**Background**

A components maker with its own production lines and toolroom wants a finished toy to fill them: a small WiFi camera tank for children of eight and over. A phone drives it and shows its live video, and the camera lifts to look over low obstacles. Pieces should suit repeat production in-house; catalogue electrical parts and standard hardware may be bought. Volume is 100,000 a year.

**Goals**

- Drive at 0.15 m/s or more on a level floor, and turn on the spot on carpet, so that the child can look around.
- Raise the camera by at least 25 mm, to 65 mm or more above the floor, within 4 s. Keep it within 10° of level throughout, and hold it there without power.
- Run 0.6 h on a charge, at an average draw of 2.4 W from a 3.7 V battery.
- Recharge within 2 h from a 5 V USB Micro-B lead, whose plug grip measures up to 10.6 × 8.5 mm.
- Control and video at 20 m in open view.
- Factory cost below 12 US dollars.

**Constraints**

- Ready to drive: at most 145 mm long, 105 mm wide, 125 mm high and 200 g.
- Packed ready-assembled in a box of 145 × 105 × 70 mm inside.
- Pass over objects 5 mm high between the tracks.
- Children hold the tracks still and push the raised camera down. Neither may damage a drive.
- They also snatch the toy up by its camera or by anything else that stands out. A pull of 20 N there must break nothing.
- Survive a fall from a table, 0.75 m.
- The battery is reached only with a tool, and opening its compartment leaves no loose fastener.
- Indoor use, dry, with household dust.

---

**What the floor and the child ask for**

At the 200 g limit the toy weighs 1.96 N. Turning on the spot drags the tracks sideways. Nothing presses a track down between its wheels, so the weight rests at the ends of the wheelbase. With a friction of 0.8, a wheelbase of 79 mm and 76 mm between track centres, each track must pull 0.8 × 1.96 × 79 / (2 × 76) = 0.81 N. Driving straight asks less. The hard cases come from hands: a held track, a head pushed down, and a 20 N snatch at the far end of the raised head.

**Turning the tank instead of the camera**

Each track gets its own motor. One motor with a reversing clutch would save a gear train, but it only swings the toy one way. A panning head would need a fourth motor and more wires through the lift. With two drives the whole tank pans.

The drive motor gives 0.4 mN·m at 10,000 rpm. Four spur stages reduce this by 3 × 3 × 3 × 25/9 = 75. At 90% a stage the wheel gets 0.4 × 75 × 0.66 = 20 mN·m, which is 1.4 N at the middle of the track's band, 14.3 mm from the axle. The wheel turns at 133 rpm, so the track runs at 0.20 m/s.

For a held track, the driver limits the current to 0.43 A. The wheel then sees 42 mN·m, or 6.7 N on the last gear's teeth. Those teeth are 3.6 mm wide where the faster wheels have 1.6 mm, which keeps their bending near 20 MPa. No slip clutch is needed here.

**A track without a tensioner**

The track is a rubber loop, moulded for centres of 76 mm and stretched over 79 mm. That is 2.5%, and I estimate 1.2 N in each run. It saves a sliding axle and a spring on each side. Its 66 inner teeth sit 3.76 mm apart when fitted, against 3.74 mm on the 24-tooth wheels.

All four wheels are alike. Their tooth grooves run out at the inner end so that the mould can draw them, and a glued ring forms the inner flange.

**Lifting the lens nearly level**

A single arm is the simplest lift, but it would tilt the camera by its full 65° swing. A vertical slide would need 29 mm of travel plus guide length, and there are only 20 mm between the main board and the floor of the head's recess. I choose a four-bar: a 29.7 mm arm and a 29.1 mm link. The lens rises from 47 to 77 mm, and the head goes from 6° nose down to 8° nose up. It folds into a stepped recess in the deck.

The head's weight asks about 5 mN·m at the arm. A spur train would leave holding it to friction and the motor's cogging, so the first stage is a worm. Its lead angle of 4.8° holds the head without power or a brake: that takes a friction of tan 4.8° × cos 20° = 0.08, and greased acetal has about 0.1 or more. The whole train is 2160 to 1, and 8,000 rpm gives the 65° in 2.9 s.

A worm also means that a pushed head would break teeth, so a slip clutch sits next to the arm's sector. A spring presses ten 30° ramps together with 2.3 N at a mean radius of 4.4 mm. With a friction of 0.2 it slips at 36 mN·m on the arm, seven times what the weight asks. Dry, it may rise to 48. The controller finds the ends of the stroke by motor current, so there are no limit switches.

**The snatch at the raised head**

The rear horns lie 58 mm behind the arm's pin, and the link's line passes 8 mm from that pin. So 20 N becomes 20 × 58.1 / 7.96 = 146 N in the link. The link's smaller eye has 9.8 mm² beside its hole: 15 MPa. The head's two lugs hold a 2 mm pin over 2.45 mm in all, and see 30 MPa. ABS carries both. The most heavily stressed piece is the link's 1.5 mm pivot. Its seats hold it from about 3.3 mm off the middle and the link loads it about 0.9 mm off, so it bends with about 73 × 2.4 / 0.331 = 530 MPa. A plain dowel may stay bent after that, so this one is hardened right through, to at least 550 HV, and stands well over 1000 MPa.

**An antenna that gives way**

An antenna on the board would sit among motors, cell and copper, so a bought sleeve dipole stands on the rear deck. A rigid, fixed mast could snap in a fall and would not fit the 70 mm box. The mast is a TPU sleeve on a stiff knuckle. It folds fore and aft and bends when pushed sideways.

**One case for three drives**

Two half-frames enclose the lift train. Their outer faces carry the two drive trains, each under its own cover. The unit is greased and closed on the bench, then screwed into the tub. The cost aim settles the bearings: the 2 mm axles run greased in moulded bores. At 14 mm/s that is enough, and ball bearings would add parts at every wheel. It also favours repeats: one cluster gear serves in six places.

**Materials and processes for 100,000 a year**

- Hull, shells, wheels and cases are injection-moulded ABS, tough enough for a toy that falls. Walls are 1.1 to 1.4 mm, mostly with 0.6 to 1° of draft. The tub needs a slide on each side for its axle openings.
- Gears and the lift arm are acetal. The clutch wheel is PA6, which does not gall on its acetal partner.
- The headlight lens is clear polystyrene, and the tracks are pressed and cured natural rubber.
- Axles, the arm's pivot, the head's pins and the rivets are headed or collared from one 2 mm wire. The gear pins and the link's pivot are standard 1.5 mm dowels, the pivot a hardened one.
- Motors, cell, camera, radio module, plugs and lamps are bought.

**Power and leads**

The brief's energy is 2.4 × 0.6 = 1.44 Wh. A stock 3.7 V, 380 mAh cell holds 1.41 Wh. Radio and camera take 1.0 W, which leaves 1.4 W for motors, lamps and losses. The charger gives 0.28 A.

Four 0.6 mm wires feed the head. They hang free at the arm's root, curl into a loop of about 5 mm radius as it comes down, and are pinched in a notch inside the head. The tail-light and antenna leads are long enough to plug in with the deck held 55 mm above the tub.

**Building and opening it**

The front wheels go on while the tub is empty. Lens, headlights, board and gear unit follow from above, then the plugs and the deck, with four screws from below. The rear wheels are pressed on against each other through the two half axles, which meet in the middle. Tracks, side shells, head and cell come last. The battery door hooks in at one end, and its necked screw stays in it. A punch on the right end of the arm's head pin starts the removal of the head.

**Check against the brief**

Two changes named below are not yet in the model: it still has the 380 mAh cell, and no cut-off for a stalled drive motor.

- Size: met. 128 × 95 mm, and 111 mm high with the antenna upright, within 145 × 105 × 125 mm.
- Box: met with head down and antenna folded forward, about 61 mm high. Folded back, the antenna overhangs the tail by 29 mm.
- Mass: met on paper, at an estimated 155 to 170 g. Samples must be weighed.
- Speed: met, 0.20 m/s at rated motor speed against 0.15. Turning: met on paper, 1.4 N against 0.81 N.
- Lift: met. 29 mm rise (25 asked), lens at 77 mm (65), 2.9 s (4), at most 8° from level (10). The worm holds it.
- Run time: missed by about four minutes. The cell would be empty after 1.41 / 2.4 = 0.59 h, and with the reserve named next the motors stop after 1.41 / 2.4 / 1.1 = 0.53 h. The run takes 1.44 / 3.7 = 0.39 Ah, and the controller stops the motors before the cell is empty, for which I allow a tenth more: before release the cell must grow to 0.39 × 1.1 = 0.43 Ah, and its fit in the bay has to be worked out. The average draw of 2.4 W is to be tested.
- Charging: 0.38 / 0.28 = 1.4 h plus the final taper. The larger cell takes 0.43 / 0.28 = 1.5 h, which leaves the taper under half an hour, to be tested; if it takes longer, the charger must be set higher. The socket's well of 11.7 × 9.5 mm takes the plug.
- Range, fall and dust: to be tested. The axle bores have no seals.
- Clearance: met, 5.6 mm under the hull against 5. Only the wheels' inner rims, close beside the tracks, run lower.
- Held track and pushed head: met on paper for the gears, by current limit and clutch. In a long stall 1 W warms the 4.8 g motor, at steel's 0.46 J/g·K, by about 0.45 K/s at first, so the controller must cut the current after a time that is to be found by test. Pushed at its rear tip, the raised head sinks only 2.0 mm per radian of the arm, so it gives way at 36 / 2.0 = 18 N, and the link is then loaded almost as in the snatch. With a dry clutch it takes 48 / 2.0 = 24 N, which puts 36 MPa on the lugs and 640 MPa on the link's pivot; both still hold.
- Snatch of 20 N: not fully shown. In an upward pull on the raised head the lugs hold at 30 MPa, and the link's hardened pivot at 530 MPa. Sideways pulls, the lowered head, where the link's lever shrinks to 4.9 mm, the side shells, each on a single screw, and the antenna's glued foot are to be worked out and tested.
- Battery access: met, with one screw that stays in the door.
- Cost: not costed, so the 12 dollars are not shown; bought parts, mouldings and assembly must be priced before release. Plain bores, brushed motors without encoders and repeated parts serve it.

Weak spots that remain:

- A 70 N pull at the horns would put about 105 MPa on the lugs and crush them. Thicker lugs do not fit between link and arm.
- At a held wheel the track pulls 2.9 N, so its slack run goes loose and may jump a tooth. This stays open: if tests show that it harms the track, the loop must be moulded shorter.
- The small gears have an estimated contact ratio of 1.3, and 1.1 with all play taken up.
- The clutch's slip torque moves with its grease.

design.py (build123d, millimetres) builds the pieces and their assembly, and ends with product, the parts list, where each made piece names the folder of its shop programs. Its other words: bodies: what moves as one, the first standing still; joins: how the copies of a body hold; joints: a tree, each at 0 in the pose drawn; stops: copies that meet at the end of a range; loops: pins that close a linkage; couples: gears, screws, belts and cables; rolls: how it runs on the floor; cables: drawn only; order: each copy with the way it comes from, and how far; show: about six seconds of the product at work; along: threaded on before the wire is fixed; in_place: wound, tied or threaded where it sits; yearly: how many are made in a year; spec: the ratings, loads, sizes and flows of such a product; turn: leaves its place by turning; drives: what moves each axis; tools: tool points with their payload. Part 1 of 3:

FILE: design.py
"""WiFi camera tank: two rubber tracks with a motor each, and a camera head that a third motor lifts on a four-bar.
The nose points to -y, +x is the left side, and y = 0 lies midway between the axles."""
import functools
import math

from build123d import *

# Mouldings
WALL = 1.4
THIN_WALL = 1.2
CASE_WALL = 1.1
DRAFT = 1.0
FINE_DRAFT = 0.6
CORNER_R, CASE_CORNER_R, ROOT_CORNER_R = 0.7, 0.55, 0.35  # inside corners: of hull and wheels, of the gear cases, and at the roots of ribs and bosses
SHUT_OFF = 3.5  # lean of the edges along which the two halves of a mould shut on each other
RELIEF = 0.3  # depth of the panel lines
BLEND = 0.45  # how far the rounding of a crease reaches into each facet
LEAD_IN = 0.3  # at the mouth of each bore and the point of each pin
BOSS_D, PILOT_D, SCREW_HOLE_D, SCREW_WELL_D = 4.4, 1.6, 2.3, 4.6  # for 2 mm tapping screws

# Running gear
WIDTH = 95
WHEELBASE = 79
AXLE_Y, AXLE_Z = WHEELBASE / 2, 15.5
AXLE_D, AXLE_BORE, AXLE_PRESS_BORE = 2.0, 2.1, 1.98
AXLE_END_X, AXLE_BOSS_D, AXLE_BOSS_X = 45.2, 5.0, 35.6
WHEEL_X = 31.3  # inner face of a wheel
WHEEL_WIDTH = WIDTH / 2 - WHEEL_X
FLANGE_R, FLANGE_T, DRUM_R, DRUM_BORE_R, DRUM_END = 14.6, 1.4, 13.7, 11.2, 12.0
WHEEL_TEETH, SPOKES, HUB_R = 24, 5, 4.6
FRONT_SPOKE_ANGLE, REAR_SPOKE_ANGLE = 90, 135
TRACK_X, TRACK_WIDTH, TRACK_BAND, TRACK_TOOTH = 38, 10, 1.2, 1.2
TRACK_TEETH, TREAD_PADS = 66, 46  # the teeth are evenly spaced along the middle of the band; stretched, they have the wheels' pitch
TREAD_SHOULDER = 1.2  # the tread falls to the band over this width at each edge
# Moulded 2.5% short, which keeps it taut with 1.2 N; one that is 0.8% too long still has 0.8 N, more than half of the rated pull
TRACK_CENTRES = WHEELBASE - 3

# Tub: half outlines are (x, y), from the nose to the tail
FLOOR_Z, SEAM_Z, TUB_X = 5.6, 31, 29.5
TUB_OUTLINE = [(0, -63), (27.3, -52), (TUB_X, -48.8), (TUB_X, 51.7), (27, 57.7), (23.2, 62), (0, 62)]
TUB_RAKES = [9, 8, DRAFT, 9, 12, 15]  # of each side, in degrees
NOSE_ANGLE = math.degrees(math.atan2(TUB_OUTLINE[1][1] - TUB_OUTLINE[0][1], TUB_OUTLINE[1][0]))
NOSE_RIB_X, KEEL_X, BUMPER_Z, PANEL_R = 17, 3.8, 25.5, 2.2
SPONSON_X, SPONSON_TOP = 44.6, 26
SPONSON_PROFILE = [(-23.3, SPONSON_TOP), (-22.6, 16), (-18.5, 12.6), (1, 11.8), (14.5, 14.8), (20.5, 20), (21.5, SPONSON_TOP)]
SKIRT_SCREW, SKIRT_SEAT_X = (-1.3, 23), 45.8
LENS_X, LENS_STEP_X, LENS_Z, LENS_TAIL_Z = (14.5, 26.6), 19, 28.3, 30
LENS_BAR, LENS_RIB_X, LENS_LIP_X = 1.0, 9, 12  # ribs of the tub and lips of the deck trap the bar
HEADLIGHT = (22, -46, 28.6)  # middle of the lamp's flange
DECK_SCREWS = [(23.9, -32.8), (23.9, 46.4)]
DECK_BOSS_Z = 28.5
BAY_X, BAY_Y, BAY_TOP = (-24, 19.4), (-27.5, -6.7), 15  # battery bay
DOOR_T, DOOR_LEDGE, DOOR_TAB_W, DOOR_EAR_D = 1.3, 0.9, 8, 6.8
DOOR_SCREW, DOOR_EAR_H = (23.8, sum(BAY_Y) / 2), 3
DOOR_SCREW_LENGTH, DOOR_NECK, DOOR_HOLE_D = 8, (1.4, 3.5), 1.7  # only the screw's neck is free in the door, so it stays there
STUB_HEAD_X = 25.5  # inner end of the front axle's bearing

# Main board and what stands on it
BOARD_AT, BOARD_T, BOARD_CORNER = (0, -26, 18), 1.6, 1.0
BOARD_OUTLINE = [(13.5, -26.5), (18.5, -21.5), (18.5, -2.5), (27, -2.5), (27, 19)]
BOARD_SCREWS = [(-15.5, -32.5), (15.5, -32.5)]
SWITCH_AT, USB_AT, CHARGE_LAMP_AT, CELL_PLUG_AT = (-7.3, -39.5), (6.8, -39.5), (15.6, -42.5), (15, sum(BAY_Y) / 2)
SWITCH_WELL, USB_WELL = (13, 9.5), (11.7, 9.5)  # for a fingertip, and for the 10.6 x 8.5 grip of the largest USB Micro-B plug
RADIO_AT, RADIO_SIZE, ANTENNA_SOCKET = (0, -20.5), (18, 25, 1), (-6, -9)
SWITCH_TRAVEL, SWITCH_LUGS, SWITCH_KNOB, WELL_TOP = 2, 8.2, 7, 11.6
PLUG_PITCH, SOCKET_HEIGHT, PLUG_HEIGHT = 1.25, 4.2, 5.4
SOCKETS = {"right motor": (-23.5, -10), "lift motor": (-16.5, -10), "tail lights": (16.3, -10), "left motor": (23.5, -10), "head": (-PLUG_PITCH / 2, -35.4), "headlights": (0, -49.5)}
HEAD_WAYS = 5  # the first is left empty: the camera's plug and those of the lamps don't fit each other's sockets
CELL_SIZE, CELL_END_X, CELL_PLUG_PITCH, CELL_PLUG_HEIGHT = (32, 20, 7), 9.6, 2.0, 8
CELL_PAD = (20, 10, 1.5)  # the door squeezes it by 27%, with about 1 N
CELL_LOOP_Y, CELL_LOOP_Z, CELL_LEAD_Z = (-26.4, -20.4), (7.5, 14.2), 8.4  # the loop of the cell's leads in the bay, and where they leave the cell

# Deck: corners of its facets are (x, y, z) on the left half
DECK_OUTLINE = [(0, -65.6), (28, -53.6), (30, -50), (30, 52), (27.5, 58), (23.5, 62.5), (0, 62.5)]
BONNET = [(0, -65.4, 38), (20.5, -56.5, 34.3), (27.9, -53.5, 33.1), (29.9, -50, 33.1), (0, -50.5, 42.2), (0, -42, 43.4), (15, -40, 41), (29.9, -25, 33.1), (0, -25, 40)]
RIDGE = [(0, -41, 42), (18, -34, 41), (27, -28.5, 37.7), (29.9, -31, 33.1), (9, 22, 49.8), (19.5, 23, 46.9), (9, 26, 49.2), (28.3, 48, 39), (29.9, 52, 34.5), (27.4, 57.9, 34.5), (23.4, 62.3, 34.5), (9, 62.3, 36)]
TAIL_FIN = [(20, 61, 48), (21.6, 61, 48), (19.8, 37, 43.8), (21.6, 37, 43.8), (27.2, 54, 40.4), (27.4, 40, 40.4), (23, 62.2, 41.4), (17.6, 62.2, 41.4), (27.35, 57.8, 36)]
PLINTH_X, PLINTH_Y, PLINTH_TOP = 10, (25, 51), 46
SPINE_X, SPINE_TOP, SPINE_BAND_Y = 4.6, 44.3, 58.4
RECESS_X, RECESS_RIM_X = 13.3, 18
RECESS_STEPS = [(-37, 39.2), (-14.3, 40.9), (6.5, 43.4)]  # front edge and height of each floor
RECESS_END_Y = 17
SLOT_X, SLOT_Y, SLOT_FLOOR, SLOT_FLOOR_END, SLOT_WALL_END = 5.9, (-33, 11.5), 33, -19, -7.3
CHEVRONS = [[(0, -62.4), (10.5, -59), (10.3, -55.6), (0, -58.7)], [(0, -51.6), (14.3, -46.2), (14.3, -42.4), (0, -48)]]
BONNET_MARKS = [[(12.4, -58.5), (16.4, -57), (15.8, -55)], [(17.2, -56.5), (19.6, -55.3), (18.2, -52), (16.3, -53.6)]]
BONNET_LIP = [(8, -61.5), (20.2, -56.3), (19.9, -55.7), (7.7, -60.9)]
BEAK = [(12.2, SEAM_Z), (12.2, 31.4), (1.5, 34.2)]  # (x, z)
RIM_NOTCH = [(15.5, -5), (20.3, -4.2), (19, 5), (15.5, 5.7)]
TAIL_LIGHT = (20.8, 58, 37.6)  # front of the lamp's flange
SHELL_PEGS = [(25.5, -47, 32.6), (27, -11, 35.5), (24.5, 17, 39)]  # their tips

# Side shell
SHELL_SIDE = [(25, -34, 39.4), (17, 23, 49.7), (19, 25.5, 49.2), (27, 49, 41.4), (32.7, -33, 35.6), (40, -28, 34.4), (40.5, 0, 35.4), (40, 26.5, 35.6), (33.8, 43, 37.2),
              (45.7, -28, 32), (47.1, 1, 31.1), (45.8, 27, 32.6), (46, -28, 12), (47.5, 1, 12), (46.1, 27, 12), (33.3, -36, 12), (34.3, 44, 12), (27.5, 51, 12), (12, -36, 12), (12, 51, 12)]
FENDER = [(20.8, -56.3, 35.7), (29.8, -54, 34.8), (32.8, -32, 35.6), (15.5, -43.5, 41.4), (27.5, -27, 38.1), (17, -30, 42),
          (20.8, -56.5, 30), (30, -54.2, 30), (33, -32, 30), (14, -44, 30), (15, -26, 30), (29, -24, 30)]
COWL = [(19, -41, 42.6), (23.8, -37.5, 42.8), (19, -35, 42.3), (27.4, -27.6, 39), (17, -30, 39.7), (16, -43.2, 40.9), (25.3, -38.2, 38), (14.5, -43.4, 31), (25.6, -38.6, 31), (28, -26, 31), (15.5, -27, 31)]
WING = [(28, 46, 40.9), (33.8, 41.5, 37.2), (37.6, 53, 34.6), (36.2, 62.3, 36.3), (33.5, 62.3, 37), (28, 52, 39.8), (34, 41, 28), (37.8, 53, 28), (36.4, 62.5, 28), (33.3, 62.5, 28), (27.5, 52.5, 28), (27.5, 41, 28)]
ARCH_X, ARCH_R, ARCH_HALF = (30.1, 31.2), 15.1, 8
SHELL_LAND_Y, SHELL_LAND_Z = (40, 44, 47.2), 38.8
SHELL_BLOCKS = (SHELL_SIDE, FENDER, COWL, WING)
SHELL_PLAN = [(21.5, -58), (15.8, -43.3), (17.5, -37), (27.3, -28.3), (20.2, 22.8), (21.8, 25), (29.6, 48.5), (30.3, 52), (30.3, 64), (50, 64), (50, -58)]  # its edge on the deck
SHELL_PROFILE = [(-58, 33.3), (-32, 33.5), (-26.6, 32.4), (-23, 17.3), (1.5, 15), (20, 20), (24.4, 31.6), (25.6, 33.6), (41.8, 33.9), (55, 30.8), (64, 31.3)]  # its lower edge, (y, z)

# Hump over the lift motor
HUMP = [(9.3, 31, PLINTH_TOP), (9.3, 49.5, PLINTH_TOP), (6.6, 40.5, 56.4), (6.4, 45, 56.6), (8.4, 48.6, 51.5), (8.8, 33, 49)]

# Antenna
MAST_AT, MAST_PIN_Z, MAST_LEAN, MAST_FOLD = (-24.6, 31.9), 51.5, 11.3, (-104, 81)
HEIGHT = 110
MAST_D, MAST_TIP_D, MAST_SEAT_Z, FOOT_SPIGOT_D, TONGUE_W = 8.4, 6.2, 45.8, 5.6, 5.2
FORK_W, MAST_BORE, MAST_EYE, COAX_SLOT, FOOT_FLAT = 5.0, 4.2, 1.92, 1.25, 2.4
DIPOLE_SLEEVE, DIPOLE_Z = 3.9, (5, 28, 55)  # where its sleeve begins, its feed, and the tip of its radiator
RIVET_SEAT, RIVET_LENGTH, RIVET_HEAD = 3.8, 3.1, (3.4, 0.5)  # the ears pinch the tongue and make the knuckle stiff
MAST_LENGTH = (HEIGHT - MAST_PIN_Z - MAST_TIP_D / 2) / math.cos(math.radians(MAST_LEAN)) + MAST_TIP_D / 2
MAST_RINGS = [7.6, 9.5, 11.4, 46.6, 48.5, 50.4]

# Head, about the middle of its lens
HEAD_SEAM = 0.7
HEAD_TOP = [(0, -1.5), (11, 1.8), (18.8, 8.3), (20, 11), (20, 43.5), (13, 55.5), (0, 57.5)]
HEAD_CROWN = [(0, -1.3, 5.6), (10.9, 2, 5.2), (18.7, 8.4, 3.8), (19.9, 11, 3.4), (19.9, 43.4, 3.2), (12.9, 55.3, 2), (0, 57.3, 2.4), (0, 1.5, 7.8), (11, 4.4, 6.6), (16, 8, 5.8), (0, 14, 8.5), (6.4, 43, 8.8), (0, 44, 8.9), (7.2, 55.4, 5.2)]
HEAD_BROW = [(0, 0.4, 8.5), (9.9, 3.5, 9.3), (7, 20, 9), (0, 14, 8.7), (0, -1.15, 5.9), (10.9, 2.3, 5.7), (10.9, 2.3, 5), (8.4, 21, 5), (0, 15, 5), (0, -1.15, 5)]
HEAD_POD = [(14.8, 9, 7), (7.8, 37.5, 9.6), (7.4, 41.5, 9.3), (17.2, 11.5, 6.2), (16.6, 40.5, 5.9), (19.4, 11.6, 3.9), (19.4, 42.8, 3.6), (14.4, 8.4, 3), (7.3, 37.3, 3), (7, 42.2, 3), (19.5, 11.4, 3), (19.5, 43, 3)]
HEAD_KEY = [(0, 15, 8.6), (0, 43.5, 9.7), (0, 55.5, 5.2), (3.6, 43, 8.4), (2.3, 54.5, 4.6), (0, 15, 4), (3.8, 43, 4), (2.4, 55.8, 4)]
HEAD_HORN = [(6.6, 67, 3.7), (6.6, 67, 2.4), (7.8, 67, 2.4), (7.8, 66.8, 3.5), (7.2, 55, 5.3), (12.9, 55, 2.1), (13, 55, HEAD_SEAM), (11.9, 57.5, HEAD_SEAM), (2, 56, 2.6), (1.9, 56, HEAD_SEAM), (2.6, 57.5, HEAD_SEAM)]
HEAD_BELLY = [(11.5, 3.3, HEAD_SEAM), (18, 10.5, HEAD_SEAM), (18.5, 43, HEAD_SEAM), (12.3, 54.5, HEAD_SEAM), (11.4, 3.35, -2), (7.5, 3.45, -6.2), (10.5, 12, -6.4), (11, 44, -6.4)]
HEAD_KEEL = [(19.3, 13, HEAD_SEAM), (19.3, 43.2, HEAD_SEAM), (19.27, 15, -0.1), (19.27, 43, -0.1), (12.6, 55, HEAD_SEAM), (13, 36, -6.6), (13.4, 44.3, -6.6), (17, 26, -2.8)]
HEAD_FACE = [(7.5, -6.3), (11.8, -1.6), (11.9, HEAD_SEAM), (11.8, 2.2), (5, 4.8)]
HEAD_STRAP = [(7.4, 42.5), (19.6, 43.2), (19.1, 44.2), (7.4, 43.5)]
FACE_T, EYE_Z = 2.1, -0.3
FACE_Y, EYE_X, BEZEL_D, EYE_BEZEL_D, LENS_BORE = 2.6, 8.3, 8.6, 5.6, 6.2
VENTS, VENT_PITCH = 7, 2.9
HEAD_SCREWS, HEAD_BOSS_Z = [(-7.8, 14.2), (7.8, 14.2), (0, 47)], -1.0
HEAD_SCREW_Z = HEAD_BOSS_Z - THIN_WALL
CAMERA_BODY, CAMERA_BOARD_AT, CAMERA_BOARD = (8, 4), (0, 31, -2), (18, 25, 1)
HEAD_HATCH, HEAD_CLIP = (10.5, 22.5), (16.5, -1.3)  # the opening between the lugs, and the notch that pinches the lead

# Lift: points are (y, z)
ARM_PIVOT, ARM_LENGTH, ARM_ANGLE, LIFT_RANGE = (1.7, 36.8), 29.7, 115, 65
ARM_X, ARM_WEB, ARM_END_R = 5, 3.7, 2.8
ARM_BEARING_X, ARM_BORE, ARM_COLLAR = 11, 2.12, (3.2, 0.6)
ARM_SOCKET = 15  # along the arm, where the head's lead is plugged in
LEAD_D, LEAD_WIRES = 0.6, 4  # 32 AWG, side by side
LINK_PIVOT, LINK_X, LINK_DEPTH = (7.6, 39.6), 2.1, 3.4
HEAD_PITCH = -8
HEAD_ARM_PIN, HEAD_LINK_PIN = (10.5, -11.5), (17.5, -7.7)  # on the head
LUG_X = (2.3, 3.85)  # the arm's springy cheeks are pushed along their pin until they lie on the lugs and steady the head
EYE_R, HEAD_PIN_HEAD = 2.3, (2.8, 0.45)  # the head's two pins are of the axles' wire
PIN_D, PIN_SEAT, PIN_BORE, PIN_PRESS_BORE, PIN_BOSS_D, PIN_GRIP = 1.5, 1.6, 1.58, 1.48, 3.5, 2.8

# Gears
# Teeth of full depth: the contact ratio is 1.3, and 1.1 with all the play of the bores and seats taken up
MODULE, SHIFT, BACKLASH, ROOT_R = 0.5, 0.3, 0.07, 0.17
PINION, CLUSTER, OUTPUT, WORM_WHEEL, CLUTCH, SECTOR = 9, 27, 25, 18, 30, 36  # teeth
WORM_D, WORM_LENGTH, WORM_BORE_DEPTH = 6, 7, 6
SHAFT_D, SHAFT_FLAT, SHAFT_GRIP = 1, 0.8, 0.01  # the motors' shafts: a flat carries the torque, so the gears need only a light press
GEAR_FACE, GEAR_STEP, CLUSTER_LENGTH = 1.6, 2.2, 4.4
OUTPUT_FACE = 3.6  # a held wheel bends these teeth with 20 MPa
FINAL_LENGTH = GEAR_STEP + OUTPUT_FACE + 0.1
DRIVE_RATIO = (CLUSTER / PINION) ** 3 * OUTPUT / PINION
LIFT_RATIO = WORM_WHEEL * (CLUSTER / PINION) ** 2 * CLUTCH / PINION * SECTOR / PINION  # 2160: 8,000 rpm lifts in 2.9 s

# Gear unit
CHAMBER_X, FRAME_X, COVER_X, CASE_BOTTOM = 5.3, 6.5, 19.9, FLOOR_Z + WALL + 0.1
DRIVE_GEAR_X, DRIVE_MOTOR_X, LIFT_GEAR_X, LIFT_MOTOR_Z = 7.1, 10.4, -5, 33.5
DRIVE_MOTOR, LIFT_MOTOR = (12, 10, 15), (10, 8, 12)  # across, over the flats, long
FRAME_SCREWS = [(17.5, 11), (23.5, 38.9), (48.6, 27)]
COVER_SCREWS = [(9.6, 31), (50.3, 14)]
COVER_EAR_X = 12
UNIT_SCREW = (23.2, 22, 13)
EAR_T, JOINT_X, PIN_LENGTH, DRIVE_PIN_X = 1.3, 0.8, 14, (6.6, 4.9, 4.9)
LIFT_PIN_LENGTH = 16  # the lift's gears fill the case from wall to wall, so their pins' seats lie outside
AXLE_START_X, AXLE_COLLAR = 0.1, (4.2, 0.7)  # the half axles meet end to end when the wheels are pressed on
MOTOR_JAW_R, MOTOR_JAW_X = 7.1, 13.6


def step(start, length, angle):
    """The point that lies `length` from `start` in the direction `angle`."""
    return start[0] + length * math.cos(math.radians(angle)), start[1] + length * math.sin(math.radians(angle))


def turned(point, angle, origin=(0, 0)):
    return step(step(origin, point[0], angle), point[1], angle + 90)


def bearing(start, end):
    return math.degrees(math.atan2(end[1] - start[1], end[0] - start[0]))


def centres(teeth):
    """Centre distance from a pinion to a wheel."""
    return MODULE * (PINION + teeth) / 2


# Drive train from the rear axle forward: three clusters and the motor
DRIVE_PINS = [step((AXLE_Y, AXLE_Z), centres(OUTPUT), 173)]
for _ in range(2):
    DRIVE_PINS.append(step(DRIVE_PINS[-1], centres(CLUSTER), 180))
DRIVE_MOTOR_AT = step(DRIVE_PINS[-1], centres(CLUSTER), 180)
# Lift train from the arm's sector backward: clutch, two clusters and the worm wheel
LIFT_PINS = [step(ARM_PIVOT, centres(SECTOR), -76)]
for teeth, way in ((CLUTCH, 13), (CLUSTER, 0), (CLUSTER, -4)):
    LIFT_PINS.append(step(LIFT_PINS[-1], centres(teeth), way))
WORM_Y, WORM_Z = LIFT_PINS[-1][0] + (MODULE * WORM_WHEEL + WORM_D) / 2, LIFT_PINS[-1][1]
ARM_TIP = step(ARM_PIVOT, ARM_LENGTH, ARM_ANGLE)
HEAD_AT = turned((-HEAD_ARM_PIN[0], -HEAD_ARM_PIN[1]), HEAD_PITCH, ARM_TIP)
LINK_TIP = turned(HEAD_LINK_PIN, HEAD_PITCH, HEAD_AT)
LINK_LENGTH = math.dist(LINK_PIVOT, LINK_TIP)

SIDE = Plane.YZ  # sketches in (y, z), extruded along +x
FRONT = Plane.XZ  # sketches in (x, z), extruded along -y
X, Y, Z = Vector(1, 0, 0), Vector(0, 1, 0), Vector(0, 0, 1)


def both(points):
    """The points of the left half and their twins on the right, in order round the outline."""
    return [*points, *[(-p[0], *p[1:]) for p in reversed(points) if p[0]]]


def rect(x0, x1, y0, y1):
    return [(x0, y0), (x1, y0), (x1, y1), (x0, y1)]


def around(at, w, h):
    return rect(at[0] - w / 2, at[0] + w / 2, at[1] - h / 2, at[1] + h / 2)


def solid_of(facets):
    solid = Solid(Shell([Face(Wire.make_polygon(corners)) for corners in facets]))
    return solid.fix() if solid.volume > 0 else Solid(solid.wrapped.Complemented())


def prism(outline, start, end, draft=0, inset=0, plane=Plane.XY):
    """A polygon drawn at height `start` and extruded to `end`. Its sides lean in by `draft` (one angle, or one for each side)."""
    points = [Vector(p) for p in outline]
    sides = list(zip(points, points[1:] + points[:1]))
    sense = math.copysign(1, sum(a.cross(b).Z for a, b in sides))
    normals = [Z.cross(b - a).normalized() * sense for a, b in sides]
    drafts = draft if isinstance(draft, list) else [draft] * len(sides)

    def ring(height):
        moves = [inset + abs(height - start) * math.tan(math.radians(d)) for d in drafts]
        corners = []
        for k, p in enumerate(points):
            m, n, u, v = normals[k - 1], normals[k], moves[k - 1], moves[k]
            shift = Vector(u * n.Y - v * m.Y, v * m.X - u * n.X) / m.cross(n).Z
            corners.append(plane.from_local_coords(p + shift + Z * height))
        return corners

    a, b = ring(start), ring(end)
    return solid_of([a, b, *[(a[k - 1], a[k], b[k], b[k - 1]) for k in range(len(a))]])


def post(at, way, d, length, draft=0):
    """A round boss or hole from `at` along `way`, which narrows by `draft`."""
    plane = Plane(origin=at, z_dir=way)
    if not draft:
        return Solid.make_cylinder(d / 2, length, plane)
    return Solid.make_cone(d / 2, d / 2 - length * math.tan(math.radians(draft)), length, plane)


def block(corners, wall=0):
    """The faceted solid over its corners; with `wall`, the room inside it, which stays open underneath."""
    with BuildPart() as hull:
        ConvexPolyhedron(corners)
    solid = hull.part.solid()
    for facet in solid.faces() if wall else []:
        if facet.normal_at().Z > -0.999:
            solid = solid.split(Plane(origin=facet.center() - facet.normal_at() * wall, z_dir=facet.normal_at()), keep=Keep.BOTTOM)
    return solid


def blended(solid, reach=BLEND, rim=-Z):
    """A convex solid with its creases rounded, all but those of the rim that looks along `rim`."""
    facets, result = solid.faces(), solid
    for crease in solid.edges():
        n, m = [f.normal_at() for f in facets if crease in f.edges()]
        if n.get_angle(m) > 22 and max(n.dot(rim), m.dot(rim)) < 0.999 and crease.length > 1.5:
            start = crease.position_at(0) - crease.tangent_at(0) * 3
            a, b = [start - (v - u * u.dot(v)).normalized() * reach for u, v in ((n, m), (m, n))]
            arc = Edge.make_three_point_arc(a, start * 0.36 + (a + b) * 0.32, b)
            waste = Face(Wire([arc, *Wire.make_polygon([b, b + m, start + n + m, a + n, a], close=False).edges()]))
            result -= Solid.extrude(waste, crease.tangent_at(0) * (crease.length + 6))
    return result


def rounded(room, radius, opening):
    """A room with its corners rounded, all but those of the face that opens along `opening`."""
    rim = max(room.faces(), key=lambda face: face.normal_at().dot(opening)).edges()
    return room.fillet(radius, [edge for edge in room.edges() if edge not in rim])


def inside_corners(part, x=(-99, 99), y=(-99, 99), z=(-99, 99)):
    """The edges between these limits in which two faces meet in a hollow, at 40 degrees or more."""
    limits, sides = [(low - 0.01, high + 0.01) for low, high in (x, y, z)], {}
    for face in part.faces():
        for edge in face.edges():
            if all(low < v < high for k in (0, 0.3, 0.7, 1) for v, (low, high) in zip(edge.position_at(k), limits)):
                sides.setdefault(edge, []).append(face.normal_at(edge.position_at(0.5)))
    return [edge for edge, (n, *m) in sides.items() if m and n.get_angle(m[0]) > 40 and n.cross(m[0]).dot(edge.tangent_at(0.5)) < 0]


def coved(part, radius, **limits):
    """The solid with its inside corners between the limits rounded."""
    return part.solid().fillet(radius, inside_corners(part, **limits))


def bowl(corners, wall=0):
    """As block, but open on top."""
    return block([(x, y, -z) for x, y, z in corners], wall).mirror(Plane.XY)


def fused(shapes):
    first, *rest = shapes
    return Compound(first.solids()).fuse(*rest).clean() if rest else first


def pair(shape):
    return [shape, shape.mirror(Plane.YZ)]


def skin(body, outlines, depth, plane=Plane.XY, low=0):
    """The layer of `body` inside the outlines: `depth` above its face, or under it if negative."""
    lifted = body.translate(plane.z_dir * depth)
    patches = Compound([prism(o, low, 70, plane=plane) for o in outlines])
    return (patches & lifted) - body.translate(plane.z_dir * -0.4) if depth > 0 else (patches & body.translate(plane.z_dir * 0.5)) - lifted


def pilot(at, way, depth):
    return post(at, way, PILOT_D + 0.05, depth, FINE_DRAFT)


def mouth(at, way, d, lead=LEAD_IN):
    """The lead-in of a hole of diameter d that begins at `at` and runs along `way`."""
    return post(at, way, d + 2 * lead, lead + 0.1, 45)


def cradle(plane, at, d, top, length):
    """A round-bottomed notch that opens upward with draft."""
    (u, v), r = at, d / 2
    wide = r + (top - v) * math.tan(math.radians(DRAFT))
    with BuildPart() as notch:
        with BuildSketch(plane):
            with BuildLine():
                Polyline((u - r, v), (u - wide, top), (u + wide, top), (u + r, v))
                ThreePointArc((u + r, v), (u, v - r), (u - r, v))
            make_face()
        extrude(amount=length, dir=plane.z_dir)
    return notch.part


# ---------------------------------------------------------------- hull

def tub_body(inset=0, proud=0, bottom=FLOOR_Z):
    outline = both(TUB_OUTLINE[:-1])
    return prism(outline, SEAM_Z, bottom + inset, TUB_RAKES + TUB_RAKES[-2::-1], inset - proud)


def sponson_body(wall=0):
    return bowl([(x - lean * (SPONSON_TOP - z), y, z) for y, z in SPONSON_PROFILE for x, lean in ((SPONSON_X, 0.02), (20, -0.02))], wall)


def over_sponson(x0, x1):
    """The outline, at the seam, of the room whose ends lean in to those of a sponson's rim."""
    lean = (SEAM_Z - SPONSON_TOP) * math.tan(math.radians(SHUT_OFF))
    return rect(x0, x1, SPONSON_PROFILE[0][0] - lean, SPONSON_PROFILE[-1][0] + lean)


def lens_window(play=0):
    """The outline of a headlight as seen from the front."""
    x0, x1 = LENS_X[0] + play, LENS_X[1] - play
    return [(x0, SEAM_Z), (x0 + 0.1, LENS_TAIL_Z + play), (LENS_STEP_X - 1.5 + play, LENS_TAIL_Z - 0.3 + play), (LENS_STEP_X + play, LENS_Z + play), (x1 - 0.1, LENS_Z + play), (x1, SEAM_Z)]


def behind_lens(x, half, gap, depth):
    """The outline of a rib at x, which begins `gap` behind the foot of the headlights' bar."""
    slope, rake = math.tan(math.radians(NOSE_ANGLE)), math.tan(math.radians(TUB_RAKES[0]))
    y = lambda u: TUB_OUTLINE[0][1] + u * slope + (WALL + 0.05 + LENS_BAR + (SEAM_Z - LENS_Z) * rake + gap) / math.cos(math.radians(NOSE_ANGLE))
    return [(x - half, y(x - half)), (x + half, y(x + half)), (x + half, y(x + half) + depth), (x - half, y(x - half) + depth)]


def lens_rib():
    """A ledge under the bar and a finger behind it."""
    return prism(behind_lens(LENS_RIB_X, 0.55, -4, 5.9), LENS_Z + 0.05, FLOOR_Z, -FINE_DRAFT) + prism(behind_lens(LENS_RIB_X, 0.54, 0.05, 1.7), LENS_Z + 0.05, SEAM_Z - 0.3, [DRAFT, FINE_DRAFT, 12, FINE_DRAFT])


def bay_rooms():
    """What is open underneath the tub: battery bay, door rebate, switch and socket wells, screw wells."""
    bay, (x, y) = rect(*BAY_X, *BAY_Y), DOOR_SCREW
    # Three ribs keep the cell off its plug and socket; a finger passes between them, on both sides of the plug
    stops = [prism(around((CELL_END_X + 0.65, at), 1.05, 5.4), low, BAY_TOP + 1, -FINE_DRAFT) for at, low in ((BAY_Y[0], 7.3), (y, 9.6), (BAY_Y[1], 7.3))]
    return [rounded(prism(bay, FLOOR_Z, BAY_TOP, DRAFT), CORNER_R, -Z).cut(*stops), prism(bay, FLOOR_Z, FLOOR_Z + DOOR_T, inset=-DOOR_LEDGE),
            post((x, y, FLOOR_Z), Z, DOOR_EAR_D + 0.4, DOOR_EAR_H, DRAFT), prism(rect(BAY_X[1] - 1, x, y - 2.6, y + 2.6), FLOOR_Z, FLOOR_Z + DOOR_T),
            prism(around((BAY_X[0] - 0.7, y), 1.8, DOOR_TAB_W + 0.6), FLOOR_Z, FLOOR_Z + 2.9),
            *[rounded(prism(around(at, *well), FLOOR_Z, WELL_TOP, DRAFT), CORNER_R, -Z) for at, well in ((SWITCH_AT, SWITCH_WELL), (USB_AT, USB_WELL))],
            post((*CHARGE_LAMP_AT, FLOOR_Z), Z, 3.2, WELL_TOP + THIN_WALL - FLOOR_Z, DRAFT),
            *[post((*at, FLOOR_Z), Z, SCREW_WELL_D + 0.5, DECK_BOSS_Z - WALL - FLOOR_Z, FINE_DRAFT) for at in both(DECK_SCREWS)]]


def make_tub():
    floor = FLOOR_Z + WALL
    with BuildPart() as tub:
        add(blended(tub_body(), 0.8, Z))
        # Bumper band, keel and two ribs on the nose
        add(tub_body(proud=0.7, bottom=BUMPER_Z) & prism(rect(-27.5, 27.5, -70, -48), 0, 40))
        add(tub_body(proud=1.6) & prism(both([(KEEL_X - 0.5, FLOOR_Z), (KEEL_X, SEAM_Z)]), 50, 70, plane=FRONT))
        for x in (-NOSE_RIB_X, NOSE_RIB_X):
            add(tub_body(proud=0.7) & prism([(x - 1.2, SEAM_Z), (x - 0.8, FLOOR_Z), (x + 0.8, FLOOR_Z), (x + 1.2, SEAM_Z)], 45, 70, plane=FRONT))
        # The panel between keel and rib has round corners at its top
        for x, way in ((KEEL_X - 0.2, 1), (NOSE_RIB_X - 1.05, -1)):
            corner = prism(rect(x - way * 0.5, x + way * PANEL_R, BUMPER_Z - PANEL_R, BUMPER_Z + 0.5), 50, 70, plane=FRONT)
            add(pair((tub_body(proud=0.7) & corner) - post((x + way * PANEL_R, -49, BUMPER_Z - PANEL_R), -Y, 2 * PANEL_R - 0.02, 22)))
        # Sponsons between the runs of each track, with the pillar for the skirt's screw
        pillar = prism(rect(37.5, SPONSON_X + 1, SKIRT_SCREW[0] - 2, SKIRT_SCREW[0] + 2), SPONSON_TOP, 10, -FINE_DRAFT)
        flank = prism(over_sponson(25, TUB_X), SEAM_Z, 10, [SHUT_OFF, -FINE_DRAFT, SHUT_OFF, 0])
        sponson = coved(blended(sponson_body(), 1.1, Z) + (tub_body() & prism(rect(19, 40, -30, 30), 8, SPONSON_TOP)), CORNER_R)
        add(pair(sponson - (rounded((sponson_body(THIN_WALL) - flank - tub_body()).solid(), CORNER_R, Z) - pillar)))
        add(pair(flank & prism(rect(0, 40, -30, 30), SPONSON_TOP, SEAM_Z)))
        add(rounded(tub_body(WALL), CORNER_R, Z), mode=Mode.SUBTRACT)
        # Inside: bay, wells, bosses and ribs
        bay = prism(rect(*BAY_X, *BAY_Y), FLOOR_Z, BAY_TOP + THIN_WALL, DRAFT, -WALL)
        add([bay, prism(rect(*BAY_X, *BAY_Y), FLOOR_Z, floor + DOOR_T, inset=-DOOR_LEDGE - THIN_WALL),
             *[prism(around(at, *well), FLOOR_Z, WELL_TOP + THIN_WALL, DRAFT, -1.3) for at, well in ((SWITCH_AT, SWITCH_WELL), (USB_AT, USB_WELL))]])
        fillet(inside_corners(tub.part, y=(-50, 0), z=(floor, floor)), CORNER_R)
        fillet(inside_corners(tub.part, y=(-50, 0), z=(floor + DOOR_T, floor + DOOR_T)), ROOT_CORNER_R)
        add(prism(around((BAY_X[0] - 2, DOOR_SCREW[1]), 1.8, DOOR_TAB_W + 0.6), floor, 10) - bay, mode=Mode.SUBTRACT)
        inside = [post((*DOOR_SCREW, FLOOR_Z), Z, DOOR_EAR_D + 3, DOOR_EAR_H + THIN_WALL, DRAFT), post((*DOOR_SCREW, floor), Z, BOSS_D + 0.3, 10.1, DRAFT),
                  prism(rect(BAY_X[0] - WALL, -20.7, DECK_SCREWS[0][1], BAY_Y[0]), FLOOR_Z, BAY_TOP + THIN_WALL, DRAFT),  # joins the bay to the screw well beside it
                  post((*CHARGE_LAMP_AT, FLOOR_Z), Z, 5.6, WELL_TOP + THIN_WALL - FLOOR_Z, DRAFT),
                  *[post((*at, FLOOR_Z), Z, SCREW_WELL_D + 3, DECK_BOSS_Z - FLOOR_Z, FINE_DRAFT) for at in both(DECK_SCREWS)],
                  *[post((*at, BOARD_AT[2]), -Z, BOSS_D - 0.2, BOARD_AT[2] - FLOOR_Z, -FINE_DRAFT) for at in BOARD_SCREWS]]
        for shape in (prism(around((12, -9.5), 2.4, THIN_WALL), BOARD_AT[2], BAY_TOP),  # rest for the board, between the sockets' pins
                      post(UNIT_SCREW, -Z, BOSS_D, UNIT_SCREW[2] - FLOOR_Z, -FINE_DRAFT), lens_rib(),
                      prism(around((STUB_HEAD_X + 1.6, -AXLE_Y), 3.2, 4.6), AXLE_Z + 2.4, FLOOR_Z, -FINE_DRAFT),
                      prism(rect(HEADLIGHT[0] - 2.8, TUB_X, HEADLIGHT[1] - 1.3, HEADLIGHT[1] - 0.1), HEADLIGHT[2] + 1, FLOOR_Z, [-FINE_DRAFT, 0, -FINE_DRAFT, -FINE_DRAFT]),
                      *[prism(rect(DECK_SCREWS[k][0] + 2.8, TUB_X, y - 2.2, y + 2.2), DECK_BOSS_Z, FLOOR_Z, -FINE_DRAFT) for k, (_, y) in enumerate(DECK_SCREWS)]):
            inside += pair(shape)
        add(fused(inside) & tub_body(0.3))
        add(bay_rooms(), mode=Mode.SUBTRACT)
        add([prism(around(SWITCH_AT, 5, 2.8), FLOOR_Z, 14), prism(around(USB_AT, 8.4, 3.8), FLOOR_Z, 14), prism(around(CELL_PLUG_AT, 8.3, 5.2), BAY_TOP - 1, BAY_TOP + 2)], mode=Mode.SUBTRACT)
        add([post((*at, FLOOR_Z), Z, SCREW_HOLE_D, SEAM_Z) for at in both(DECK_SCREWS)], mode=Mode.SUBTRACT)
        add(post((*DOOR_SCREW, FLOOR_Z), Z, SCREW_HOLE_D, DOOR_EAR_H + 2, DRAFT), mode=Mode.SUBTRACT)
        add([pilot((*DOOR_SCREW, FLOOR_Z), Z, 10.5), *[pilot((*at, BOARD_AT[2]), -Z, 10) for at in BOARD_SCREWS]], mode=Mode.SUBTRACT)
        # Bearing of the front axle, slot for the rear one, headlight window and lamp seat
        add(pair(post((TUB_X - 1, -AXLE_Y, AXLE_Z), X, AXLE_BOSS_D + 0.2, AXLE_BOSS_X - TUB_X + 1, DRAFT)))
        for shape in (post((STUB_HEAD_X - 1, -AXLE_Y, AXLE_Z), X, AXLE_BORE, 12), cradle(SIDE.offset(26), (AXLE_Y, AXLE_Z), AXLE_BOSS_D + 0.4, SEAM_Z, 5),
                      prism(lens_window(), 49.5, 70, plane=FRONT), cradle(FRONT.offset(-HEADLIGHT[1]), HEADLIGHT[::2], 3.1, SEAM_Z, 1.5),
                      pilot(UNIT_SCREW, -Z, 6), pilot((SPONSON_X, *SKIRT_SCREW), -X, 6)):
            add(pair(shape), mode=Mode.SUBTRACT)
    return tub.part


def make_battery_door():
    (x, y), top = DOOR_SCREW, FLOOR_Z + DOOR_T
    with BuildPart() as door:
        add(prism(rect(*BAY_X, *BAY_Y), FLOOR_Z, top, inset=0.2 - DOOR_LEDGE))
        add(prism(rect(BAY_X[1], x, y - 2.4, y + 2.4), FLOOR_Z, top))
        add(post((x, y, FLOOR_Z), Z, DOOR_EAR_D, DOOR_EAR_H, DRAFT))
        add([post((x, y, FLOOR_Z), Z, SCREW_WELL_D - 0.2, 1.9), post((x, y, FLOOR_Z), Z, DOOR_HOLE_D, DOOR_EAR_H)], mode=Mode.SUBTRACT)
        # The tab hooks over the floor at the far end
        hook = [(BAY_X[0] + 1.2, top), (BAY_X[0] - 0.4, top + 1.2), (BAY_X[0] - 3, top + 1.2), (BAY_X[0] - 3, top + 0.45), (BAY_X[0] - 2.4, top + 0.2), (BAY_X[0] - 0.7, top + 0.2), (BAY_X[0] - 0.7, top)]
        add(prism(hook, -y - DOOR_TAB_W / 2, -y + DOOR_TAB_W / 2, plane=FRONT))
    return door.part


def make_headlight_lens():
    """One clear bar behind the nose, with a window that stands out at each corner."""
    span = prism(rect(-LENS_X[1] + 0.2, LENS_X[1] - 0.2, -70, -49.5), LENS_Z + 0.1, SEAM_Z)
    with BuildPart() as lens:
        add((tub_body(WALL + 0.05) - tub_body(WALL + 0.05 + LENS_BAR)) & span & prism(rect(-25.5, 25.5, -70, 0), 0, 40))
        add(pair((tub_body(proud=0.7) - tub_body(WALL + 0.5)) & prism(lens_window(0.1), 49.5, 70, plane=FRONT) & span))
    return lens.part


@functools.cache
def deck_blocks(wall=0):
    """Bonnet, ridge, tail fins, plinth and spine, which stand on the seam; with `wall`, the room under each."""
    rim = [(x, y, SEAM_Z) for x, y in DECK_OUTLINE]
    fin_foot = [(27.5, 58, SEAM_Z), (23.5, 62.5, SEAM_Z), (16, 62.5, SEAM_Z), (16, 34, SEAM_Z), (28.5, 34, SEAM_Z), (28.5, 54, SEAM_Z)]
    return [block(both(rim[:3] + [(30, -24, SEAM_Z)] + BONNET), wall), block(both([(30, -44, SEAM_Z)] + rim[3:] + RIDGE), wall), *pair(block(TAIL_FIN + fin_foot, wall)),
            prism(rect(-PLINTH_X, PLINTH_X, *PLINTH_Y), PLINTH_TOP - wall, SEAM_Z, -DRAFT, wall),
            block(both([(SPINE_X + 0.4, 45, SEAM_Z), (SPINE_X + 0.4, 62.5, SEAM_Z), (SPINE_X, 45.3, SPINE_TOP + 0.5), (SPINE_X, 59.5, SPINE_TOP), (SPINE_X - 1, 62.2, SPINE_TOP - 0.8)]), wall)]


@functools.cache
def deck_body(wall=0):
    return fused(deck_blocks(wall))


def recess_body(wall=0):
    """The stepped hollow for the head and the slot for the arm; with `wall`, their outside."""
    flare = math.degrees(math.atan2(RECESS_RIM_X - RECESS_X, 3.2))
    steps = []
    for y, z in RECESS_STEPS:
        grown = wall * math.tan(math.radians(45 - flare / 2))
        flared = prism(rect(-RECESS_X - grown, RECESS_X + grown, y - wall, RECESS_END_Y + wall), z - wall, 54, [-20, -flare, -3, -flare])
        steps.append(flared)
    limit = prism(rect(-RECESS_RIM_X, RECESS_RIM_X, -50, 30), 36, 55, -DRAFT, -wall)
    risers = [prism(rect(-40, 40, -60, end + wall), z - wall - 0.1, 56, [0, 0, -SHUT_OFF if wall else 0, 0]) for (_, z), (end, _) in zip(RECESS_STEPS, RECESS_STEPS[1:])]
    floors = [*[s & riser for s, riser in zip(steps, risers)], steps[-1]]
    slot = prism(rect(-SLOT_X, SLOT_X, SLOT_Y[0], SLOT_WALL_END if wall else SLOT_Y[1]), SLOT_FLOOR - wall * 0.8, 45, [-DRAFT, -DRAFT, -SHUT_OFF, -DRAFT] if wall else -DRAFT, -wall * 0.8)
    if not wall:  # behind its floor, the slot's walls run straight down, clear of the arm's sector
        slot = rounded(slot, CORNER_R, Z) + (slot & prism(rect(-RECESS_X, RECESS_X, SLOT_FLOOR_END, 0), SLOT_FLOOR, 45, -DRAFT))
    return fused([fused(floors) & limit, slot])


def cheek_opening():
    """Where the cheeks of the lift's frame come up through the recess."""
    return prism(rect(-7.3, 7.3, ARM_PIVOT[0] - 3.3, SLOT_Y[1]), 36, 46)


def make_deck():
    with BuildPart() as deck:
        add([blended(solid) for solid in deck_blocks()])
        add(deck_body(WALL) - recess_body(WALL) - hump_seat(WALL), mode=Mode.SUBTRACT)
        # Underneath, the corners are rounded: round the slot and its step, behind the recess, and in the plinth and the spine
        for limits in ({"x": (-20, 20), "y": (-35, -5), "z": (SEAM_Z, 42.5)}, {"y": (RECESS_END_Y + 1, 20)}, {"x": (-PLINTH_X, PLINTH_X), "y": (33, 50.5), "z": (38, 44.7)}):
            fillet(inside_corners(deck.part, **limits), CORNER_R)
        fillet(inside_corners(deck.part, x=(-4, 4), y=(49, 61.3), z=(34, 43.5)), ROOT_CORNER_R)
        # Raised chevrons and marks on the bonnet
        add(skin(deck_body(), [*[both(c) for c in CHEVRONS], *BONNET_MARKS, *[[(-x, y) for x, y in m] for m in BONNET_MARKS]], 0.4, low=SEAM_Z + 1))
        # Beak and lips on the nose, a notch on each side of the recess, and the band round the end of the spine
        add(skin(deck_body(), [both(BEAK)], 0.5, FRONT, 55) & prism(rect(-15, 15, DECK_OUTLINE[0][1], -50), SEAM_Z, 40))
        add(pair(skin(deck_body(), [BONNET_LIP], RELIEF, low=SEAM_Z + 2)))
        add(pair(skin(deck_body(), [RIM_NOTCH], -0.5, low=40)), mode=Mode.SUBTRACT)
        band = [(SPINE_X + 0.8, SPINE_BAND_Y, SEAM_Z), (SPINE_X + 0.8, 61.6, SEAM_Z), (SPINE_X + 0.4, SPINE_BAND_Y + 0.2, SPINE_TOP), (SPINE_X + 0.4, 61.3, SPINE_TOP - 0.6),
                (SPINE_X - 0.3, SPINE_BAND_Y + 0.3, SPINE_TOP + 0.5), (SPINE_X - 0.3, 61.2, SPINE_TOP)]
        add(block(both(band)) - deck_body(WALL))
        # Ribs on the rear slope, and the seat of the antenna
        add(skin(deck_body(), [around((x, y), 5, 1.2) for x in (-14, 14) for y in range(38, 58, 3)], 0.5, low=SEAM_Z + 1))
        add(post((*MAST_AT, MAST_SEAT_Z), -Z, MAST_D, 11, -DRAFT) - deck_body(WALL))
        # Bosses, lamp ribs and sockets under it
        inside = [post((*at, DECK_BOSS_Z), Z, BOSS_D - 0.2, 20, -FINE_DRAFT) for at in both(DECK_SCREWS)]
        inside.append(post((*MAST_AT, MAST_SEAT_Z), -Z, MAST_D - 0.1, 6.5, DRAFT))
        inside += pair(prism(rect(15, 29, TAIL_LIGHT[1], TAIL_LIGHT[1] + 1.1), TAIL_LIGHT[2] - 2.8, 50, -FINE_DRAFT))
        inside += pair(prism(behind_lens(LENS_LIP_X, 0.45, -3.5, 5), SEAM_Z + 0.05, 42, -FINE_DRAFT))
        add(fused(inside) & (deck_body(0.4) + prism(rect(-28, 28, -50, 55), 20, SEAM_Z)) - recess_body(0.4))
        add(pair(prism(behind_lens(LENS_LIP_X, 0.44, -0.15, 1.4), SEAM_Z + 0.05, SEAM_Z - 1.2, [12, DRAFT, DRAFT, DRAFT])))
        # Tongues that close the rear axle slots and lugs that find the tub's rim
        slot = AXLE_BOSS_D / 2
        tongue = prism([(AXLE_Y - slot - 0.05, AXLE_Z + 3), (AXLE_Y + slot + 0.05, AXLE_Z + 3), (AXLE_Y + slot + 0.3, SEAM_Z), (AXLE_Y - slot - 0.3, SEAM_Z)], 20, 40, plane=SIDE)
        add(pair(tongue & prism(rect(28, 29.5, 30, 50), SEAM_Z, AXLE_Z, [0, DRAFT, 0, FINE_DRAFT])))
        for y, half in ((-20, 2), (20, 2), (AXLE_Y, slot + 0.3)):
            add(pair(prism(rect(26.9, 28.9, y - half, y + half), SEAM_Z, 47, -FINE_DRAFT) & deck_body(0.4)))
        for y in (-20, 20):
            add(pair(prism(rect(26.9, 27.9, y - 2, y + 2), SEAM_Z, SEAM_Z - 1.5, 3)))
        add(recess_body(), mode=Mode.SUBTRACT)
        # Openings for the wires, the lift frame's cheeks and its motor
        add(prism(rect(-SLOT_X, SLOT_X, SLOT_FLOOR_END, 0), SEAM_Z, SLOT_FLOOR), mode=Mode.SUBTRACT)
        add(cheek_opening(), mode=Mode.SUBTRACT)
        add(prism(around((0, WORM_Y), 14, 13.4), 42, 49), mode=Mode.SUBTRACT)
        add([pilot((*at, DECK_BOSS_Z), Z, 7.4) for at in both(DECK_SCREWS)], mode=Mode.SUBTRACT)
        add([post(at, Z, 2.2, 6) for at in both(SHELL_PEGS)] + [Pos(*MAST_AT, MAST_SEAT_Z) * mast_socket(), post((*MAST_AT, MAST_SEAT_Z), Z, MAST_D + 0.2, 3)], mode=Mode.SUBTRACT)
        add(pair(post((TAIL_LIGHT[0], TAIL_LIGHT[1] - 1, TAIL_LIGHT[2]), Y, 3.1, 7)), mode=Mode.SUBTRACT)
        add(hump_seat(), mode=Mode.SUBTRACT)
    return deck.part


def mast_socket():
    """The hole for the antenna's foot; its flat sets the knuckle's axis across the tank."""
    return post((0, 0, 0), -Z, FOOT_SPIGOT_D + 0.2, 11, FINE_DRAFT) & prism(rect(-5, 5, -FOOT_FLAT - 0.1, 5), 0, -11, FINE_DRAFT)


def hump_seat(wall=0):
    """The room over the flat that the hump stands on; with `wall`, its outside."""
    return prism(rect(-9.5, 9.5, 30.8, 40 if wall else 52), PLINTH_TOP - wall, 52, -DRAFT, -wall)

@functools.cache
def shell_body(wall=0):
    return fused([block(corners, wall) for corners in SHELL_BLOCKS])


def shell_room(wall):
    """The room under the shell; a wall along its inner edge comes down on the deck."""
    return shell_body(wall) - prism(SHELL_PLAN[3:7] + [(0, 48.5), (0, -28.3)], 32, 55, [-DRAFT, -DRAFT, -DRAFT, 0, 0, 0], 0.1 - wall)


def shell_seat():
    """The deck that the shell lies on, and the room under the fender's lip."""
    return deck_body().translate((0.03, 0, 0.05)) + prism([(20, 34.45), (28.4, 33.05), (28.4, SEAM_Z), (20, SEAM_Z)], 52.6, 60, plane=FRONT)


def shell_trim():
    """What lies above the shell's lower edge."""
    return prism(SHELL_PROFILE + [(64, 60), (-58, 60)], 0, 60, plane=SIDE)


SHELL_PANELS = [[(30, -20), (23.2, 24.5), (28.3, 42), (31.3, 12)], [(34.5, -17), (33, 17.5), (36, 21), (37, -18)], [(33.2, 19.5), (36.3, 24.5), (33.2, 39)],
                [(41.3, -17.5), (41.8, -3), (45.5, -3), (44.6, -17.5)], [(41.9, 3.5), (41.6, 16.5), (44.6, 16.5), (45.6, 3.5)], [(42, -24), (42.1, -21.5), (44.3, -21.5), (44.2, -24)],
                [(41.7, 20), (41.6, 23), (43.8, 23), (43.9, 20)], [(31.3, 47), (35.5, 53), (34.5, 60)]]
FENDER_MARK = [(19.3, -46), (29, -44.2), (24.3, -39.3)]
LOUVRES = [*[around((29.2, -40 + 1.3 * k), 3.2, 0.7) for k in range(5)], [(34.2, 23.6), (35.4, 26.2), (34.9, 27), (33.7, 24.4)], [(35.5, 23), (36.6, 24.6), (36.2, 25.4), (35.1, 23.8)]]
PIPS = [[(38.4, -22.1), (39, -21.6), (37.5, -19.4), (36.9, -19.9)], around((35, 15.4), 0.6, 0.6), around((35.9, 16.2), 0.6, 0.6),
        [(22.4, -44.2), (25.8, -43.5), (24.1, -41.7)], [(33.3, 43), (32.5, 44.4), (33.5, 47.8), (34.8, 48.2)], *[around((20 + 0.8 * k, -40.2 + 0.62 * k), 0.4, 0.9) for k in range(5)]]
SKIRT_SLASHES = [[(-5.8, 17.2), (-5.1, 17.2), (-2.9, 19.3), (-3.6, 19.3)], [(-4.2, 16.6), (-3.5, 16.6), (-2.2, 17.9), (-2.9, 17.9)]]
SKIRT_PANELS = [[(-22.8, 28.6), (-16, 28), (-22.3, 23.8)], [(10.6, 27.8), (20.6, 30.2), (20.6, 26.2)],
                [(-23.5, 16), (-21.8, 19.8), (-7, 18.3), (-3.9, 20.6), (-3.9, 25.2), (-3, 25.8), (-0.5, 25.8), (-0.5, 30), (0.2, 30), (0.2, 13)], [(2, 13), (2, 17.6), (6, 18.8), (6, 18), (14.6, 20.2), (15.9, 22.3), (22, 24.3), (22, 13)]]


def make_side_shell_left():
    with BuildPart() as shell:
        add([blended(block(corners)) for corners in SHELL_BLOCKS])
        add(shell_room(THIN_WALL), mode=Mode.SUBTRACT)
        # Sunk panels on the top and the skirt, slashes beside the screw, the raised triangles on the fender, louvres, pips and the strap down the middle
        add(skin(shell_body(), SHELL_PANELS, -RELIEF, low=29), mode=Mode.SUBTRACT)
        add(skin(shell_body(), SKIRT_PANELS, -RELIEF, SIDE, 44), mode=Mode.SUBTRACT)
        add(skin(shell_body(), SKIRT_SLASHES, 0.1, SIDE, 44))
        add(skin(shell_body(), [FENDER_MARK], 0.5, low=34) - prism(FENDER_MARK, 30, 50, inset=1))
        add(skin(shell_body(), [rect(41, 46.6, -1, 1.4), *LOUVRES, *PIPS], RELIEF, low=30))
        add(prism(SHELL_PLAN, 0, 60) & shell_trim(), mode=Mode.INTERSECT)
        add(shell_seat(), mode=Mode.SUBTRACT)
        # An arch inboard of each wheel
        for y in (-AXLE_Y, AXLE_Y):
            arch = prism(rect(*ARCH_X, y - ARCH_HALF, y + ARCH_HALF), 34, 27, FINE_DRAFT) - post((ARCH_X[0] - 1, y, AXLE_Z), X, 2 * ARCH_R, 3)
            add(arch + (prism(rect(*ARCH_X, y - ARCH_HALF, y + ARCH_HALF), 34, 42, -FINE_DRAFT) & shell_body(0.5)))
        # Where the deck falls away, the inner wall ends on a flat land, and then runs into the rear arch
        y0, y1, y2 = SHELL_LAND_Y
        add(prism(rect(28, ARCH_X[0] - 0.2, y0, y1 + 0.5), SEAM_Z, SHELL_LAND_Z), mode=Mode.SUBTRACT)
        add((prism(rect(28, ARCH_X[0] + 0.5, y1, y2), SEAM_Z + 1, 42, -DRAFT) & shell_body(0.5) & prism(SHELL_PLAN, 0, 60) & shell_trim()) - shell_seat())
        # Pad for the screw and pegs into the deck
        y, z = SKIRT_SCREW
        add(prism(rect(SPONSON_X + 0.07, 46.5, y - 2.8, y + 2.8), z - 3, 33, -FINE_DRAFT) & shell_body(0.5))
        add([post((SKIRT_SEAT_X, y, z), X, 4.2, 3), post((40, y, z), X, SCREW_HOLE_D, 8)], mode=Mode.SUBTRACT)
        add([post(at, Z, 1.95, 12, -DRAFT) & shell_body(0.5) for at in SHELL_PEGS])
    return shell.part


def make_side_shell_right():
    with BuildPart() as shell:
        add(make_side_shell_left().mirror(Plane.YZ))
        add(post((*MAST_AT, 36), Z, MAST_D + 0.6, 12), mode=Mode.SUBTRACT)  # round the antenna's seat
    return shell.part


def make_hump():
    body = block(both(HUMP))
    with BuildPart() as hump:
        add(blended(body, 0.6))
        # A raised pad over a roller on its front
        add(skin(body, [rect(-4.2, 4.2, 35.6, 37.4)], 0.5, low=PLINTH_TOP + 0.3))
        add([post((-5.4, 33.9, 48.7), X, 5.4, 10.8) & prism(rect(-6, 6, 31, 40), 48.7, 55), prism(rect(-5.4, 5.4, 31.2, 35), PLINTH_TOP, 48.7)])
        add(block(both(HUMP), THIN_WALL), mode=Mode.SUBTRACT)
        # A blister in two steps on each side
        for y, r, lean in ((41.5, 5.5, 7), (40.5, 3.8, DRAFT)):
            add(pair((post((7.1, y, PLINTH_TOP), X, 2 * r, 2.5) & prism(rect(5, 9.4, 30, 50), PLINTH_TOP, 53, lean)) - block(both(HUMP), 0.6)))
        # Lips that find the opening in the deck
        add(pair(prism(rect(5.8, 8.3, WORM_Y + 4.5, WORM_Y + 6.5), PLINTH_TOP, 57, -FINE_DRAFT) & block(both(HUMP), 0.6)))
        add(pair(prism(rect(5.8, 8.3, WORM_Y - 5, WORM_Y - 3.4), PLINTH_TOP, 57, -FINE_DRAFT) & block(both(HUMP), 0.6)))
        add(pair(prism(rect(5.8, 6.95, WORM_Y + 4.5, WORM_Y + 6.5), PLINTH_TOP, PLINTH_TOP - 1.4)) + pair(prism(rect(5.8, 6.95, WORM_Y - 5, WORM_Y - 3.4), PLINTH_TOP, PLINTH_TOP - 1.4)))
    return hump.part


# ---------------------------------------------------------------- antenna

def make_mast_foot():
    """Its origin is the middle of the knuckle."""
    seat, r = MAST_SEAT_Z - MAST_PIN_Z, MAST_D / 2
    with BuildPart() as foot:
        with BuildSketch(FRONT):
            Polygon((0, seat - 5), (FOOT_SPIGOT_D / 2 - 0.4, seat - 5), (FOOT_SPIGOT_D / 2 - 0.02, seat - 4.5), (FOOT_SPIGOT_D / 2 + 0.03, seat), (r, seat), (r, -4.4), (0, -4.4), align=None)
        revolve(axis=Axis.Z)
        add(prism(rect(-r, r, -r - 1, -FOOT_FLAT), seat, seat - 5, -FINE_DRAFT), mode=Mode.SUBTRACT)  # clocks it in the deck
        with BuildSketch(SIDE) as tongue:
            Circle(3.3)
            Rectangle(6.6, 4.4, align=(Align.CENTER, Align.MAX))
        add(extrude(tongue.sketch, amount=TONGUE_W / 2, both=True, mode=Mode.PRIVATE) & prism(around((0, 0), TONGUE_W, 6.6), -4.4, 4, FINE_DRAFT))
        # Way for the coaxial lead, which is laid in from behind
        add([post((0, 0, seat - 5), Z, 2.8, 5, FINE_DRAFT), prism(rect(-COAX_SLOT / 2, COAX_SLOT / 2, 0, 5), seat, seat - 5, -FINE_DRAFT),
             prism(rect(-COAX_SLOT / 2, COAX_SLOT / 2, -1.2, 5), seat, -4.4), prism(around((0, 0), COAX_SLOT, 9), -4.4, 4, -FINE_DRAFT)], mode=Mode.SUBTRACT)
        add([post((-r, 0, 0), X, AXLE_PRESS_BORE, 2 * r), *pair(mouth((TONGUE_W / 2, 0, 0), -X, AXLE_PRESS_BORE))], mode=Mode.SUBTRACT)
    return foot.part


def mast_fork():
    return prism(around((0, 0), FORK_W, 12), 3.5, -6, -FINE_DRAFT)


def mast_bore():
    return post((0, 0, 3.5), Z, MAST_BORE, MAST_LENGTH - 7, FINE_DRAFT)
